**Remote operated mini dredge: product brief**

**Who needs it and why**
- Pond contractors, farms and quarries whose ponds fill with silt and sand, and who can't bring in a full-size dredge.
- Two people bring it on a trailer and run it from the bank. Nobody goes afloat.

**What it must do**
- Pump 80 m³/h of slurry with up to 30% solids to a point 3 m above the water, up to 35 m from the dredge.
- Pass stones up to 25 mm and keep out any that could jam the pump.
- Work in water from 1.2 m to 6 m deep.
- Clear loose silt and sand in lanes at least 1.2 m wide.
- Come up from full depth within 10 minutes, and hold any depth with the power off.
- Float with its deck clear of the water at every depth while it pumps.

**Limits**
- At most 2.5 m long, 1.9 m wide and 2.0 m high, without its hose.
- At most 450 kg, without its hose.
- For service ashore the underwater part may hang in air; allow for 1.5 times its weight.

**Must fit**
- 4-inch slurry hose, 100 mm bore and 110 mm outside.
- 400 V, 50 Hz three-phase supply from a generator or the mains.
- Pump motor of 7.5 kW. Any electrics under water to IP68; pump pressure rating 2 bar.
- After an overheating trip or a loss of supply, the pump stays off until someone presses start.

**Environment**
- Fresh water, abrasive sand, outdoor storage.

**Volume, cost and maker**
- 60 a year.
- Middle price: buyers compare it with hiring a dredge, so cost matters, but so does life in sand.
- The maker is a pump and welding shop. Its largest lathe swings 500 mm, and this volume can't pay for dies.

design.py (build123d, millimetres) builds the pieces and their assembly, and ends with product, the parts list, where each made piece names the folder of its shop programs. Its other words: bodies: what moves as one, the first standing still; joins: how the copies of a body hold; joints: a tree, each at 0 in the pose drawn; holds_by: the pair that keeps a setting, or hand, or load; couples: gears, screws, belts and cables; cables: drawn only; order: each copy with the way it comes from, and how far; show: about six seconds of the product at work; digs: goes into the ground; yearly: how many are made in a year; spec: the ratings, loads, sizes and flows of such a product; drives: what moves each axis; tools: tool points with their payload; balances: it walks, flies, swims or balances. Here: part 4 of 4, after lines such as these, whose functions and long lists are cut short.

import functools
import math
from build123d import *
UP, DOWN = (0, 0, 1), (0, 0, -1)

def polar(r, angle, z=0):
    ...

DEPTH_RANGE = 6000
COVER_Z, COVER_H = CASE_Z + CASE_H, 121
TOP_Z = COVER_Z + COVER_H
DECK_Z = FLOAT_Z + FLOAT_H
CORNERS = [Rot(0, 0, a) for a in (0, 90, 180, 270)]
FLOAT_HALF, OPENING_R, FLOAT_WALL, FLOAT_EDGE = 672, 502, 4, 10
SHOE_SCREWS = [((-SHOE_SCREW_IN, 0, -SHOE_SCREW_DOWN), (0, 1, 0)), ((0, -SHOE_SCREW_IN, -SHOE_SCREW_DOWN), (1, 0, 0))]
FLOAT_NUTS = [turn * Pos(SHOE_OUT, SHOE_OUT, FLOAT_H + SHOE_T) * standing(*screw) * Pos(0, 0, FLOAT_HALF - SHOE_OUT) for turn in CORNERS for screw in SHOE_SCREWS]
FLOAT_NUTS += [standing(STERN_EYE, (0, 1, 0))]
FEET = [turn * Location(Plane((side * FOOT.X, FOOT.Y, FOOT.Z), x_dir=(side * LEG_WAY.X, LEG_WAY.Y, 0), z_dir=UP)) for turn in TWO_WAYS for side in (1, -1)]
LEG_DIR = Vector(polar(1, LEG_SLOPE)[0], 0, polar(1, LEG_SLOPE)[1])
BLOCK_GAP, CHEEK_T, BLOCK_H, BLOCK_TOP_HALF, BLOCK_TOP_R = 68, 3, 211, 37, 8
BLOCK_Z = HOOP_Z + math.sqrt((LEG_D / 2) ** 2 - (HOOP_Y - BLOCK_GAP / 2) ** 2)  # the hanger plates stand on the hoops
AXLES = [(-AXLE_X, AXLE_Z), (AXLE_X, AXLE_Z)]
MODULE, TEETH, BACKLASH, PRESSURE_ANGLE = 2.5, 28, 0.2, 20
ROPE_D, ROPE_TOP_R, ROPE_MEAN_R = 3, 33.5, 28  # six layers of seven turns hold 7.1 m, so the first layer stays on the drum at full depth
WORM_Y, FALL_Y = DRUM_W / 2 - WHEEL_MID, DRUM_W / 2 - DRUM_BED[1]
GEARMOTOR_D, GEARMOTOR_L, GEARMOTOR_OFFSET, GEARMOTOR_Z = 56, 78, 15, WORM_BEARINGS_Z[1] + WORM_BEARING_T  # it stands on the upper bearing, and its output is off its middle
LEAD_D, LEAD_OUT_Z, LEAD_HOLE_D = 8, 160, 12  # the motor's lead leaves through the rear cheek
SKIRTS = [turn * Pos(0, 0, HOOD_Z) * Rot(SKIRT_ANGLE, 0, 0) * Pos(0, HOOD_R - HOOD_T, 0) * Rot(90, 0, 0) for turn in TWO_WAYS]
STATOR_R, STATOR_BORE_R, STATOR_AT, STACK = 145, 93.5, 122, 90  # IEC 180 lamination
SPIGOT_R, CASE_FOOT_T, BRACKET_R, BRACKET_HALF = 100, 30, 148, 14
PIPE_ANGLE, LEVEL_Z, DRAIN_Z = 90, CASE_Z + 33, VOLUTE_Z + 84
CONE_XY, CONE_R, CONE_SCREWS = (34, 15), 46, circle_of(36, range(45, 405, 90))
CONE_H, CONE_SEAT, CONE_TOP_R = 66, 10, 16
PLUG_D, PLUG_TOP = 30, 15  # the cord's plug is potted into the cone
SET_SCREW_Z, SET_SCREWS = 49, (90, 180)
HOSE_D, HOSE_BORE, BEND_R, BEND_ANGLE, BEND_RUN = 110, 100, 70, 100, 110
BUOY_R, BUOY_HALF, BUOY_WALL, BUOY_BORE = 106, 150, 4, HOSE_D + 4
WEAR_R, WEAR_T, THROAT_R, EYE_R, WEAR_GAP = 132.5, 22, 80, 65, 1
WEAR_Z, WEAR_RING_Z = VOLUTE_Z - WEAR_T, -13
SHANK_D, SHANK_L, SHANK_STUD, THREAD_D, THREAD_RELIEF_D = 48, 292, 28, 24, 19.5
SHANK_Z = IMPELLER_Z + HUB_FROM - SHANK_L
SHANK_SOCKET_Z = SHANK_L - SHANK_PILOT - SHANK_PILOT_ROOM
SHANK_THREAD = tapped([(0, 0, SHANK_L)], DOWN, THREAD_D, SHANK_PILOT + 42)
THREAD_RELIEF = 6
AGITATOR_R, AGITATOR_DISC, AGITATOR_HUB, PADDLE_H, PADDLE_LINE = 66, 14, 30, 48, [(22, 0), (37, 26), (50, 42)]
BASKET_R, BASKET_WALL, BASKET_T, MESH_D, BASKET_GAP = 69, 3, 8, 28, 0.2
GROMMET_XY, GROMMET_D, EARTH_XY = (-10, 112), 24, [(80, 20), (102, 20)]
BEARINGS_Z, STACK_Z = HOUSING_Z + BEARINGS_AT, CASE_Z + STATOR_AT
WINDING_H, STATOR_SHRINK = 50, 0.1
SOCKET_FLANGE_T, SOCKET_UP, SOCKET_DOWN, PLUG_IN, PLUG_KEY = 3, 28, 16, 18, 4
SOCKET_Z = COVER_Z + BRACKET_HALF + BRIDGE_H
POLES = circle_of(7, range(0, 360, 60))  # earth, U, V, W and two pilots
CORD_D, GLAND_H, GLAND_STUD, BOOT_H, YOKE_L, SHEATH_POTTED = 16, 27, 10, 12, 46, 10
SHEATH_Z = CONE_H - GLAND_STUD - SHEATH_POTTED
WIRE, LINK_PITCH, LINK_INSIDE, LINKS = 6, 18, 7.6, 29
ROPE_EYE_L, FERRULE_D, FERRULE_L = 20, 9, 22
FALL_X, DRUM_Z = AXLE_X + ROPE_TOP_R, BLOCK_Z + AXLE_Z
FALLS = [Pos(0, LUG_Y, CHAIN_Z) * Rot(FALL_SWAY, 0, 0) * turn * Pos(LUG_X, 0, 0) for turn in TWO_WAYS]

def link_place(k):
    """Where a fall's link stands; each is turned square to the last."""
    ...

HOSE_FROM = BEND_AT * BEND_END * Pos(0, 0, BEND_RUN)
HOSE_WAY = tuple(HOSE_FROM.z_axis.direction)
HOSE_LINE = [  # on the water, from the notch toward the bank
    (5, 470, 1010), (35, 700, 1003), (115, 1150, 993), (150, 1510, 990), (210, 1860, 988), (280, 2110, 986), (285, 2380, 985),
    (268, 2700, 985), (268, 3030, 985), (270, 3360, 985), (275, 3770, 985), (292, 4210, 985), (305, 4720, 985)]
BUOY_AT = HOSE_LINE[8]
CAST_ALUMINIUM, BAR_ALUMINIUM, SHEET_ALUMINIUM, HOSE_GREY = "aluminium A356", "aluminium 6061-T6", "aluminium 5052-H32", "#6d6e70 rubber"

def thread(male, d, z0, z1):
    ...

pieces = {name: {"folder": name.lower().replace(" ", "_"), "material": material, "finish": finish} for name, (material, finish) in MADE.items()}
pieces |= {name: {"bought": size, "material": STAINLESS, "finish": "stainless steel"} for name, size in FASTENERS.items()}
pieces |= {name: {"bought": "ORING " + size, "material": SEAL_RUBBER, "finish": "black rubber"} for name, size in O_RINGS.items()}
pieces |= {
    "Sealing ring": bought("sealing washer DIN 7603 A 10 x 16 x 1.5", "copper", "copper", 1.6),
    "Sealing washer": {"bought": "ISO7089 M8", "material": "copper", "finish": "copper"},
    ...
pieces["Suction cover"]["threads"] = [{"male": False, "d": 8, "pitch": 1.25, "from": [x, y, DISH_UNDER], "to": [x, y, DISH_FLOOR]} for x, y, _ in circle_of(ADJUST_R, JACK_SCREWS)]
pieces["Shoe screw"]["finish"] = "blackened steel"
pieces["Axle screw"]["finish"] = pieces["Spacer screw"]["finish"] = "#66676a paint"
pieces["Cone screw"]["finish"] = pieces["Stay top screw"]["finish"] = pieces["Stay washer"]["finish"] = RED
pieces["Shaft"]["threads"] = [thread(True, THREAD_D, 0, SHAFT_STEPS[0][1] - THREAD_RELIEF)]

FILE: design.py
pieces["Agitator shank"]["threads"] = [thread(True, THREAD_D, -SHANK_STUD, -THREAD_RELIEF), thread(False, THREAD_D, SHANK_SOCKET_Z, SHANK_L - SHANK_THREAD[0]["tap_depth"])]
pieces["Agitator"]["threads"] = [thread(False, THREAD_D, 0, -AGITATOR_HUB)]


def some(name, count, first=1):
    return [f"{name}-{k}" for k in range(first, first + count)]


def one(*names):
    return [name + "-1" for name in names]


def put(copies, way=UP, travel=100):
    return {"put": copies, "from": list(way), "travel": travel}


def fitted(copies, how):
    return {"put": copies, "in_place": how}


def group(name, *steps):
    return {"group": name, "steps": list(steps)}


def way(place, axis=UP):
    """A direction of that place, in the product."""
    return tuple(Vector(axis).transform(Plane(place).reverse_transform, is_direction=True))


TURNING = one("Shaft", "Rotor", "Key", "Impeller", "Agitator shank", "Agitator", "Seal sleeve", "Sleeve O-ring", "Circlip", "Upper bearing inner") + some("Lower bearing inner", 2) + some("Seal head", 2) + some("Seal bellows", 2)
RAFT = (one("Float", "Foam core", "Block band", "Block cheek", "Rear cheek", "Winch motor", "Lead grommet", "Hose float", "Lanyard") + some("Rivet nut", 10) + some("Winch motor screw", 3)
        + [c for name in ("Shoe screw", "Spacer screw", "Hanger screw") for c in some(name, 8)]
        + [c for name in ("Fill plug", "Shoe", "Deck strap", "Leg socket", "Brace", "Mooring eye", "Block spacer", "Axle screw") for c in some(name, 4)]
        + [c for name in ("Leg hoop", "Hanger plate", "Worm bearing", "Drum axle", "Rope guard", "Lanyard eye") for c in some(name, 2)])
WORM, DRUMS = one("Worm shaft", "Worm", "Worm pin", "Winch motor shaft"), [[f"{name}-{k}" for name in ("Drum", "Worm wheel", "Wheel key", "Rope")] for k in (1, 2)]
HEAD_COUNTS = {"Hood end": 2, "Skirt stud": 14, "Skirt": 2, "Skirt bar": 2, "Skirt nut": 14, "Skid": 2, "Skid cap": 4, "Skid bush": 6, "Saddle": 2, "Skid washer": 6,
               "Skid bolt": 6, "Stay foot screw": 2, "Stay washer": 3, "Sealing ring": 4, "Neck bolt": 6, "Suction screw": 3, "Pull screw": 3, "Jack screw": 3, "Jack nut": 3, "Strainer screw": 6, "Strainer washer": 6,
               "Volute screw": 4, "Oil housing screw": 6, "Housing screw": 3, "Retainer screw": 3, "Oil pipe": 2, "Pipe cap": 2, "Spring pin": 4, "Sealing washer": 13, "Bearing cover screw": 4,
               "Seal seat": 2, "Seat rubber": 2, "Lower bearing outer": 2, "Bracket O-ring": 2, "Bridge screw": 6, "Earth lug": 2, "Earth washer": 2, "Earth screw": 2, "Cover screw": 8,
               "Cone screw": 4, "Collar screw": 4, "Nipple screw": 2, "Eye bolt": 2, "Chain fall": 2, "Rope eye": 2}
HEAD = [c for name in pieces if name + "-1" not in RAFT + TURNING + WORM + DRUMS[0] for c in some(name, HEAD_COUNTS.get(name, 1))] + some("Fill plug", 2, 5)

# Steel is MIG welded, and the hood with AlMg5 wire; the strainer and saddles TIG (the saddles in stitches, with 309L); the skirt's studs are stud welded, the fill plugs are spun in
joins = [[a, b, "weld"] for a, b in (
    *[(f"{a}-{k}", f"{b}-{k}") for k in range(1, 5) for a, b in (("Shoe", "Deck strap"), ("Shoe", "Mooring eye"))],
    *[(f"{a}-{k}", b) for k, strap in enumerate((1, 2, 3, 4), 1) for a in ("Leg socket", "Brace") for b in (f"Deck strap-{strap}", f"Leg hoop-{(k + 1) // 2}")],
    ("Hanger plate-1", "Leg hoop-1"), ("Hanger plate-2", "Leg hoop-2"), *[(c, "Hanger plate-2") for c in some("Rope guard", 2)],
    ("Saddle-1", "Skid-1"), ("Saddle-2", "Skid-2"), ("Block band-1", "Rear cheek-1"), *[(c, "Float-1") for c in some("Fill plug", 4)], *[(c, "Hood tank-1") for c in some("Fill plug", 2, 5)],
    *[(c, "Hood shell-1") for c in one("Neck") + some("Hood end", 2) + some("Skirt stud", 14)],
    *[(c, f"Skid-{k // 2 + 1}") for k, c in enumerate(some("Skid cap", 4))], *[(c, f"Skid-{k // 3 + 1}") for k, c in enumerate(some("Skid bush", 6))],
    ("Strainer ring-1", "Strainer wall-1"), *[(c, "Strainer floor-1") for c in one("Strainer wall", "Guard ring", "Steady housing")])]
joins += [[c, "Shaft-1", "press"] for c in one("Rotor", "Upper bearing inner") + some("Lower bearing inner", 2)]
joins += [["Stator-1", "Motor case-1", "press"], ["Seat rubber-1", "Oil housing-1", "press"], ["Seat rubber-2", "Bearing housing-1", "press"],
          ["Seal bellows-1", "Seal sleeve-1", "press"], ["Seal bellows-2", "Seal sleeve-1", "press"], ["Bearing O-ring-1", "Upper bearing outer-1", "press"],
          ["Gland-1", "Cord end-1", "clamp"], ["Lip seal-1", "Oil housing-1", "press"],
          ["Hose bend-1", "Hose nipple-1", "glue"], ["Cord plug-1", "Gland cone-1", "glue"], ["Potting-1", "Gland cone-1", "glue"],
          ["Port gasket-1", "Motor case-1", "glue"],  # only until the volute is on
          ["Thermal switch-1", "Stator-1", "glue"]]  # laced into the end winding and set in its resin
joins += [["Steady bearing-1", "Steady housing-1", "press"], ["Worm pin-1", "Worm shaft-1", "press"], *[[f"Worm wheel-{k}", f"Drum-{k}", "press"] for k in (1, 2)]]
joins += [[pin, c, "press"] for pin, c in zip(some("Spring pin", 4), one("Bearing housing", "Bearing housing", "Motor case", "Bearing bracket"))]
joins += [[f"{a}-{k}", f"{b}-{k}", "linked"] for k in (1, 2) for a, b in (("Chain fall", "Eye bolt"), ("Rope eye", "Chain fall"), ("Rope", "Drum"))]
joins += [[c, "Float-1", "crimp"] for c in some("Rivet nut", 9)] + [["Rivet nut-10", "Hose float-1", "crimp"]] + [["Lanyard-1", c, "linked"] for c in some("Lanyard eye", 2)]

FRONT, BACK = (0, -1, 0), (0, 1, 0)
order = [
    group("seal cartridge", put(one("Seal sleeve")), put(["Seal head-1", "Seal bellows-1"], DOWN, 50), put(["Seal head-2", "Seal bellows-2"], UP, 50)),
    group("bearing housing", put(one("Bearing housing")), put(["Seal seat-2", "Seat rubber-2"], DOWN, 60), fitted(one("Housing O-ring", "Case O-ring"), "opened"),
          put(["Spring pin-1"], UP, 10), put(["Spring pin-2"], DOWN, 10)),
    group("oil housing", put(one("Oil housing")), put(["Seal seat-1", "Seat rubber-1"], UP, 50), put(one("Seat retainer"), UP, 40), put(some("Retainer screw", 3), UP, 45),
          put(one("Lip seal"), DOWN, 10), fitted(one("Volute O-ring"), "opened")),
    group("rotor", put(one("Shaft")), put(one("Rotor"), UP, 200), put(one("Upper bearing inner", "Upper bearing outer"), UP, 25), put(one("Bearing cover"), DOWN, 280),
          put(["Lower bearing inner-2", "Lower bearing outer-2"], DOWN, 260), put(["Lower bearing inner-1", "Lower bearing outer-1"], DOWN, 235),
          fitted(one("Circlip"), "opened"), fitted(one("Sleeve O-ring"), "opened"), put(["@bearing housing"], DOWN, 260),
          put(some("Sealing washer", 4), DOWN, 190), put(some("Bearing cover screw", 4), DOWN, 270), put(["@seal cartridge"], DOWN, 205)),
    group("bracket", put(one("Bearing bracket")), fitted(some("Bracket O-ring", 2) + one("Bearing O-ring"), "opened"), put(one("Grommet"), UP, 15),
          put(["Spring pin-4"], UP, 10), put(one("Socket bridge"), UP, 10), put(one("Motor socket"), UP, 20), put(some("Bridge screw", 6), UP, 40),
          put(some("Earth lug", 2), UP, 30), put(some("Earth washer", 2), UP, 30), put(some("Earth screw", 2), UP, 40)),
    # The cord, with boot and gland on it, goes through the cone and is wired to the plug below it; the plug is drawn back and glued in, the resin
    # is poured round the cores, and the gland is slid down and screwed in last.
    group("cord", put(one("Gland cone")), fitted(one("Cord end"), "threaded"), put(one("Cone gasket", "Cord plug"), DOWN, 20), fitted(one("Potting"), "poured"), put(one("Gland", "Cord boot"), UP, 45)),
    group("suction cover", put(one("Wear plate")), fitted(one("Throat O-ring"), "opened"), put(one("Suction cover"), DOWN, 40),
          put(some("Sealing washer", 3, 11), DOWN, 20), put(some("Jack screw", 3) + some("Pull screw", 3), DOWN, 40), put(some("Jack nut", 3), DOWN, 20)),
    group("strainer", put(one("Strainer wall")), put(one("Strainer ring"), UP, 10), put(one("Strainer floor"), DOWN, 10), put(one("Steady housing"), DOWN, 60), put(one("Guard ring"), DOWN, 10),
          put(one("Steady bearing"), DOWN, 130)),
    group("hose", put(one("Hose nipple", "Hose bend")), fitted(one("Nipple O-ring"), "opened")),
    group("pump", put(one("Motor case")), put(["Spring pin-3"], DOWN, 10), put(one("Stator"), UP, 240), put(one("Thermal switch"), UP, 50),
          put(["@rotor"], DOWN, 310), put(some("Housing screw", 3), DOWN, 40), put(["@oil housing"], DOWN, 160), put(some("Sealing washer", 6, 5), DOWN, 130), put(some("Oil housing screw", 6), DOWN, 190),
          put(one("Preload spring"), UP, 10), put(["@bracket"], UP, 30), put(one("Top gasket"), UP, 50), put(one("Top cover"), UP, 100), put(some("Cover screw", 8), UP, 140),
          put(one("Port gasket"), DOWN, 180), put(one("Volute"), DOWN, 180), put(some("Sealing ring", 4), DOWN, 130), put(some("Volute screw", 4), DOWN, 190),
          put(some("Oil pipe", 2), polar(1, PIPE_ANGLE), 90), put(some("Pipe cap", 2), polar(1, PIPE_ANGLE), 15),
          {"put": one("Key"), "path": [[8, 0, 0], [0, 0, -110]]}, put(one("Impeller"), DOWN, 110), put(one("Agitator shank"), DOWN, 60),
          put(one("Volute gasket"), DOWN, 400), put(["@suction cover"], DOWN, 400), put(some("Suction screw", 3), DOWN, 50),
          put(["@strainer"], DOWN, 300), put(some("Strainer washer", 6), DOWN, 300), put(some("Strainer screw", 6), DOWN, 320), put(one("Agitator"), DOWN, 80),
          put(one("Collar O-ring"), UP, 10), put(one("Outlet collar"), UP, 10), put(["@cord"], UP, 60), put(some("Cone screw", 4) + some("Collar screw", 4), UP, 130), put(some("Eye bolt", 2), UP, 30)),
    *[group(f"skid {k}", put([f"Skid-{k}"]), put(some("Skid cap", 2, 2 * k - 1), UP, 10), put(some("Skid bush", 3, 3 * k - 2), (x, 0, 0), 40), put([f"Saddle-{k}"], UP, 80))
      for k, x in ((1, -1), (2, 1))],
    group("hood", put(one("Hood shell")), put(one("Neck"), UP, 180), put(["Hood end-1"], (1, 0, 0), 20), put(["Hood end-2"], (-1, 0, 0), 20),
          *[step for k, skirt in enumerate(SKIRTS) for step in (put(some("Skirt stud", 7, 7 * k + 1), way(skirt), 20),)],
          *[step for k, x in ((1, 1), (2, -1)) for step in (put([f"@skid {k}"], (x, 0, 0), 30), put(some("Skid washer", 3, 3 * k - 2), (-x, 0, 0), 10), put(some("Skid bolt", 3, 3 * k - 2), (-x, 0, 0), 40))]),
    *[group(f"frame {k + 1}", put([f"Leg hoop-{k + 1}"]), put([f"Hanger plate-{k + 1}"], UP, 10), *[put(some("Rope guard", 2), BACK, 10)] * k,
            *[put([f"Leg socket-{n + 1}"], way(FEET[n], tuple(-LEG_DIR)), 50) for n in (2 * k, 2 * k + 1)],
            put(some("Deck strap", 2, 2 * k + 1), DOWN, 10), put(some("Brace", 2, 2 * k + 1), UP, 60), put(some("Shoe", 2, 2 * k + 1), DOWN, 20),
            *[put([f"Mooring eye-{n + 1}"], polar(1, 45 + 90 * n), 80) for n in (2 * k, 2 * k + 1)]) for k in (0, 1)],
    *[group(f"drum {k}", put([f"Drum-{k}"]), fitted([f"Rope-{k}"], "wound"), put([f"Wheel key-{k}"], BACK, 25), put([f"Worm wheel-{k}"], BACK, 30)) for k in (1, 2)],
    group("winch motor", put(one("Winch motor", "Winch motor shaft")), put(["Worm bearing-2"], DOWN, 15), put(some("Winch motor screw", 3), DOWN, 30)),
    group("worm", put(one("Worm shaft")), put(one("Worm"), DOWN, 75), put(one("Worm pin"), (1, 0, 0), 30), put(["Worm bearing-1"], DOWN, 20), put(["@winch motor"], UP, 20)),
    group("rear cheek", put(one("Rear cheek")), put(one("Block band"), FRONT, 10), put(one("Lead grommet"), BACK, 10), put(some("Block spacer", 4), FRONT, 80), put(some("Spacer screw", 4, 5), BACK, 20)),
    group("tank", put(one("Hood tank")), fitted(one("Tank foam"), "poured"), put(some("Fill plug", 2, 5), DOWN, 10)),
    group("hose float", put(one("Hose float")), put(["Rivet nut-10"], FRONT, 30), put(["Lanyard eye-2"], FRONT, 20)),
    group("raft", put(one("Float")), *[put([f"Rivet nut-{k}"], way(nut), 30) for k, nut in enumerate(FLOAT_NUTS, 1)], fitted(one("Foam core"), "poured"), put(some("Fill plug", 4), DOWN, 10),
          put(["Lanyard eye-1"], BACK, 20), put(["@frame 1"], UP, 90),
          put(["@worm"], FRONT, 40), put(some("Hanger screw", 4), BACK, 20), put(["@drum 1"], (-1, 0, 0), 90), put(["@drum 2"], (1, 0, 0), 90), put(some("Drum axle", 2), BACK, 75),
          {"put": ["@frame 2"], "path": [[0, -40, 0], [0, 0, 220]]}, put(some("Hanger screw", 4, 5), FRONT, 20),
          *[put([f"Shoe screw-{2 * k + n + 1}"], way(turn, hole[1]), 15) for k, turn in enumerate(CORNERS) for n, hole in enumerate(SHOE_SCREWS)],
          put(["@rear cheek"], BACK, 80), put(["Block cheek-1"], FRONT, 10),
          put(some("Axle screw", 2) + some("Spacer screw", 4), FRONT, 20), put(some("Axle screw", 2, 3), BACK, 20)),
    put(["@hood"]), put(["@pump"], UP, 400), put(some("Neck bolt", 6), DOWN, 400),  # the hood stands on trestles, and the pump's spigot finds the neck
    put(one("Stay"), (-1, 0, 0), 60), put(some("Stay washer", 2), DOWN, 320), put(some("Stay foot screw", 2), DOWN, 340),
    put(["Stay washer-3"], (-1, 0, 0), 25), put(one("Stay top screw"), (-1, 0, 0), 50),
    put(["@tank"], DOWN, 350),
    *[step for k, skirt in enumerate(SKIRTS) for step in (put([f"Skirt-{k + 1}"], way(skirt), 30), put([f"Skirt bar-{k + 1}"], way(skirt), 30), put(some("Skirt nut", 7, 7 * k + 1), way(skirt), 20))],
    put(["@raft"], UP, 200), put(["@hose"], UP, 100), *[put([f"Nipple screw-{k}"], polar(1, a), 22) for k, a in enumerate(SET_SCREWS, 1)],
    fitted(some("Chain fall", 2), "opened"), fitted(some("Rope eye", 2), "opened"),
    put(["@hose float"], BACK, 100), fitted(one("Lanyard"), "tied"),
]


def led(body, *stops):
    return [[body, list(at), list(heading)] for at, heading in stops]


def along(line):
    """Points of a line, each with the way that it runs there."""
    near = [(Vector(line[max(k - 1, 0)]), Vector(line[min(k + 1, len(line) - 1)])) for k in range(len(line))]
    return [(at, tuple((b - a).normalized())) for at, (a, b) in zip(line, near)]


DECK_IN = COVER_Z + BRACKET_HALF
CORD_END = (*CONE_XY, TOP_Z + SHEATH_Z)
CORD_OUT = TOP_Z + CONE_H + GLAND_H + BOOT_H


def beside_hose(d, under):
    """The way of a cable that floats beside the hose, and passes outside the hose float."""
    line = [(x - (HOSE_D + d) / 2, y, z - under) for x, y, z in HOSE_LINE]
    return line[:8] + [(BUOY_AT[0] - BUOY_R - d / 2 - 2, BUOY_AT[1] + k * BUOY_HALF, BUOY_AT[2] - under) for k in (-1, 1)] + line[9:]


def down_the_leg(height):
    """The winch's lead where it is strapped to the rear left leg, so far from the foot."""
    return tuple((FEET[1] * Pos(LEG_DIR * height)).position + Vector(-4, 13, 10)), way(FEET[1], tuple(-LEG_DIR))


WINCH_LEAD = [((0, WORM_Y - GEARMOTOR_OFFSET + GEARMOTOR_D / 2, BLOCK_Z + LEAD_OUT_Z), BACK), ((0, BLOCK_GAP / 2 + CHEEK_T + 4, BLOCK_Z + LEAD_OUT_Z), BACK),
              ((-10, 70, BLOCK_Z + LEAD_OUT_Z - 40), (-0.4, 0, -1)), ((-60, 62, BLOCK_Z + 20), (-0.5, 0, -1)), down_the_leg(640), down_the_leg(220),
              ((-362, 440, DECK_Z + 20), (0, 1, -0.6)), ((-366, 530, DECK_Z + 5), BACK), ((-360, FLOAT_HALF - 20, DECK_Z + 5), (0.2, 1, 0)), ((-320, FLOAT_HALF + 22, DECK_Z - 25), (1, 0, -0.7)),
              ((-140, FLOAT_HALF + 20, DECK_Z - 50), (1, 0.2, 0)), ((-70, 800, DECK_Z - 10), (0.3, 1, 0.2)), *along(beside_hose(LEAD_D, 2))[2:]]
CORE_COLOURS = ("#9ab820 rubber", "brown rubber", "black rubber", "grey rubber", "white rubber", "white rubber")  # in the order of the poles
POLES_XY = [(CONE_XY[0] + x, CONE_XY[1] + y) for x, y, _ in POLES]
WINDING_TOP, LEAD_Z = STACK_Z + STACK + WINDING_H, SOCKET_Z - SOCKET_DOWN + 4
ROPE_ENDS = [fall * link_place(LINKS) * Pos(0, 0, ROPE_EYE_L + FERRULE_L) for fall in FALLS]


def through_grommet(k):
    """The way of the k-th of six leads down through the bracket."""
    x, y, _ = Vector(*GROMMET_XY) + Vector(polar(4.5, 60 * k))
    return ((x, y, DECK_IN + 6), DOWN), ((x, y, DECK_IN - 14), DOWN)


# Supply: 400 V 50 Hz, three-phase, 15.5 A running and 100 A at the start, from the shore panel (breaker, contactor, overload and
#   earth-fault relays, start and stop buttons, the winch's supply and driver), which is a cabinet of its own. Nothing afloat needs a board.
# Motor: cord 4G2.5 + 2 x 1 (25 A), 46 m, of which 5 are drawn, beside the hose -> potted plug -> socket U, V, W -> stator leads.
#   The socket is wired before the cover goes on; the cord is plugged in last, and comes off with its cone.
# Earth: cord -> plug -> socket -> lug on the bracket; second lug -> the stator's core, which is shrunk into the case. The cover is screwed to the case on bare faces.
# Winch: 48 V, 4 A running and 10 A at most, from the panel's driver -> the motor's own lead, 3 x 1.5 for the phases and 5 x 0.25 for the Hall sensors (5 V),
#   beside the hose and up the rear left leg. The driver counts the Hall pulses for the depth and its two ends, and limits the current. The contactor's
#   feed to the 48 V supply is cut by the stop button too, and the worm then holds the head.
# Stop circuit: 24 V 0.2 A from the panel: latching stop button -> overload contact -> pilot core -> winding thermostat -> pilot core -> start button,
#   bridged by the contactor's hold-in contact -> contactor's coil. After a trip or a loss of supply the pump stays off until start is pressed.
cables = [
    *[{"d": ROPE_D, "finish": "light grey plastic", "through": led("raft", ((k * FALL_X, FALL_Y, DRUM_Z), DOWN)) + led("head", (tuple(end.position), way(end, DOWN)))} for k, end in zip((1, -1), ROPE_ENDS)],
    # hose and cord only lie on the raft, and slide through its notch as the head goes down
    {"d": HOSE_D, "finish": HOSE_GREY, "through": led("head", (tuple(HOSE_FROM.position), HOSE_WAY)) + led("raft", *along(HOSE_LINE))},
    {"d": CORD_D, "finish": HOSE_GREY, "through": led("head", (CORD_END, UP), ((*CONE_XY, CORD_OUT), UP), ((50, 68, CORD_OUT + 44), (0.15, 1, -0.1)), ((30, 210, CORD_OUT - 56), (-0.5, 1, -0.55)))
     + led("raft", ((-50, 360, 962), (-0.3, 1, 0.15)), *along(beside_hose(CORD_D, 22)))},
    {"d": LEAD_D, "finish": "#c41217 rubber", "through": led("raft", *WINCH_LEAD)},
    *[{"d": 3, "finish": colour, "through": led("head", ((*xy, CORD_END[2]), DOWN), ((*xy, TOP_Z + PLUG_TOP - 4), DOWN))} for xy, colour in zip(POLES_XY, CORE_COLOURS)],
    {"d": 3, "finish": CORE_COLOURS[0], "through": led("head", ((*POLES_XY[0], LEAD_Z), DOWN), ((62, 28, DECK_IN + 16), (0.7, 0.7, 0)), ((70, 52, DECK_IN + 10), (1, 0.3, -0.3)),
                                                       ((EARTH_XY[0][0], EARTH_XY[0][1] + 19, DECK_IN + 4), FRONT))},
    {"d": 3, "finish": CORE_COLOURS[0], "through": led("head", ((EARTH_XY[1][0], EARTH_XY[1][1] + 19, DECK_IN + 4), BACK), ((40, 105, DECK_IN + 24), (-1, 0.2, 0)), *through_grommet(0),
                                                       ((0, 138, WINDING_TOP), DOWN), ((0, 139, STACK_Z + STACK), DOWN))},
    *[{"d": 3, "finish": CORE_COLOURS[k], "through": led("head", ((*POLES_XY[k], LEAD_Z), DOWN), ((4, POLES_XY[k][1] + 3, DECK_IN + 6 + 3 * k), (-1, 0.3, 0)),
                                                         ((-14, 80, DECK_IN + 16 + 3 * k), BACK), *through_grommet(k), end)}
      for k, end in enumerate([((x, 114, WINDING_TOP), DOWN) for x in (-4, -11, -18)] + [((-36, y, WINDING_TOP + 3), (-1, 0, 0)) for y in (108, 104)], 1)],
]
DRUM_FEED = math.radians(ROPE_MEAN_R)  # mm of rope a degree


def lowered(depth):
    """The worm's angle for that depth."""
    return {"winch": round(depth / DRUM_FEED * TEETH)}


product = {
    "name": "Head",
    "yearly": 60,
    "pieces": pieces,
    "bodies": {"raft": RAFT, "head": HEAD, "shaft": TURNING, "worm": WORM, "left drum": DRUMS[0], "right drum": DRUMS[1]},
    "joins": joins,
    "joints": [  # the haul along the lane is by ropes from the bank to the four eyes, and is left out
        {"name": "depth", "type": "cord", "on": "raft", "moves": "head", "at": [FALL_X, FALL_Y, DRUM_Z], "axis": DOWN, "range": [0, DEPTH_RANGE]},
        {"name": "pump shaft", "type": "hinge", "on": "head", "moves": "shaft", "at": [0, 0, BEARINGS_Z], "axis": DOWN},
        {"name": "winch", "type": "hinge", "on": "raft", "moves": "worm", "at": [0, WORM_Y, DRUM_Z], "axis": DOWN, "holds_by": ["Worm-1", "Worm wheel-2"]},
        *[{"name": name, "type": "hinge", "on": "raft", "moves": name, "at": [x, 0, DRUM_Z], "axis": axis} for name, (x, _), axis in zip(("left drum", "right drum"), AXLES, (FRONT, BACK))],
    ],
    "couples": [*[{"follows": name, "drive": "winch", "ratio": 1 / TEETH, "between": [f"Worm wheel-{k}", "Worm-1"]} for k, name in enumerate(("left drum", "right drum"), 1)],
                {"follows": "depth", "drive": "right drum", "ratio": DRUM_FEED, "drum": "Rope-2"}],
    "drives": [{"joint": "pump shaft", "by": ["Stator-1", "Rotor-1"], "rated": 49, "peak": 120, "speed": 1450 * 6, "brake": False},
               {"joint": "winch", "by": ["Winch motor-1", "Winch motor shaft-1"], "rated": 10, "peak": 20, "speed": 125 * 6, "brake": False}],
    "tools": [{"on": "Agitator-1", "at": [0, 0, SHANK_Z - PADDLE_H], "payload_kg": 0}],  # its load is the slurry
    "cables": cables,
    "order": order,
    "show": [{"move": lowered(3000), "seconds": 2}, {"move": {"pump shaft": 1440}, "seconds": 1.5, "steady": True},
             {"move": lowered(3200) | {"pump shaft": 2880}, "seconds": 1.5, "steady": True}, {"move": lowered(0), "seconds": 2}],
    "digs": some("Skid", 2) + some("Skirt", 2) + some("Hood end", 2) + one("Hood shell", "Guard ring", "Agitator"),  # they follow the bed down as it is dredged
    "balances": True,  # it swims: the water carries the float, and the float the head
    "spec": {
        "grams": 400000,
        "volts": 400, "watts": 7500, "ip": 68,
        "flows": [{"of": "water", "bar": 2, "in": [0, -(SHANK_D / 2 + EYE_R) / 2, WEAR_Z - 10], "out": tuple((HOSE_FROM * Pos(0, 0, -20)).position), "bore": MESH_D}],  # with up to 30% of solids
        "loads": [{"joint": "pump shaft", "newton_metres": 49}, {"in": "Volute-1", "bar": 2}],
    },
}
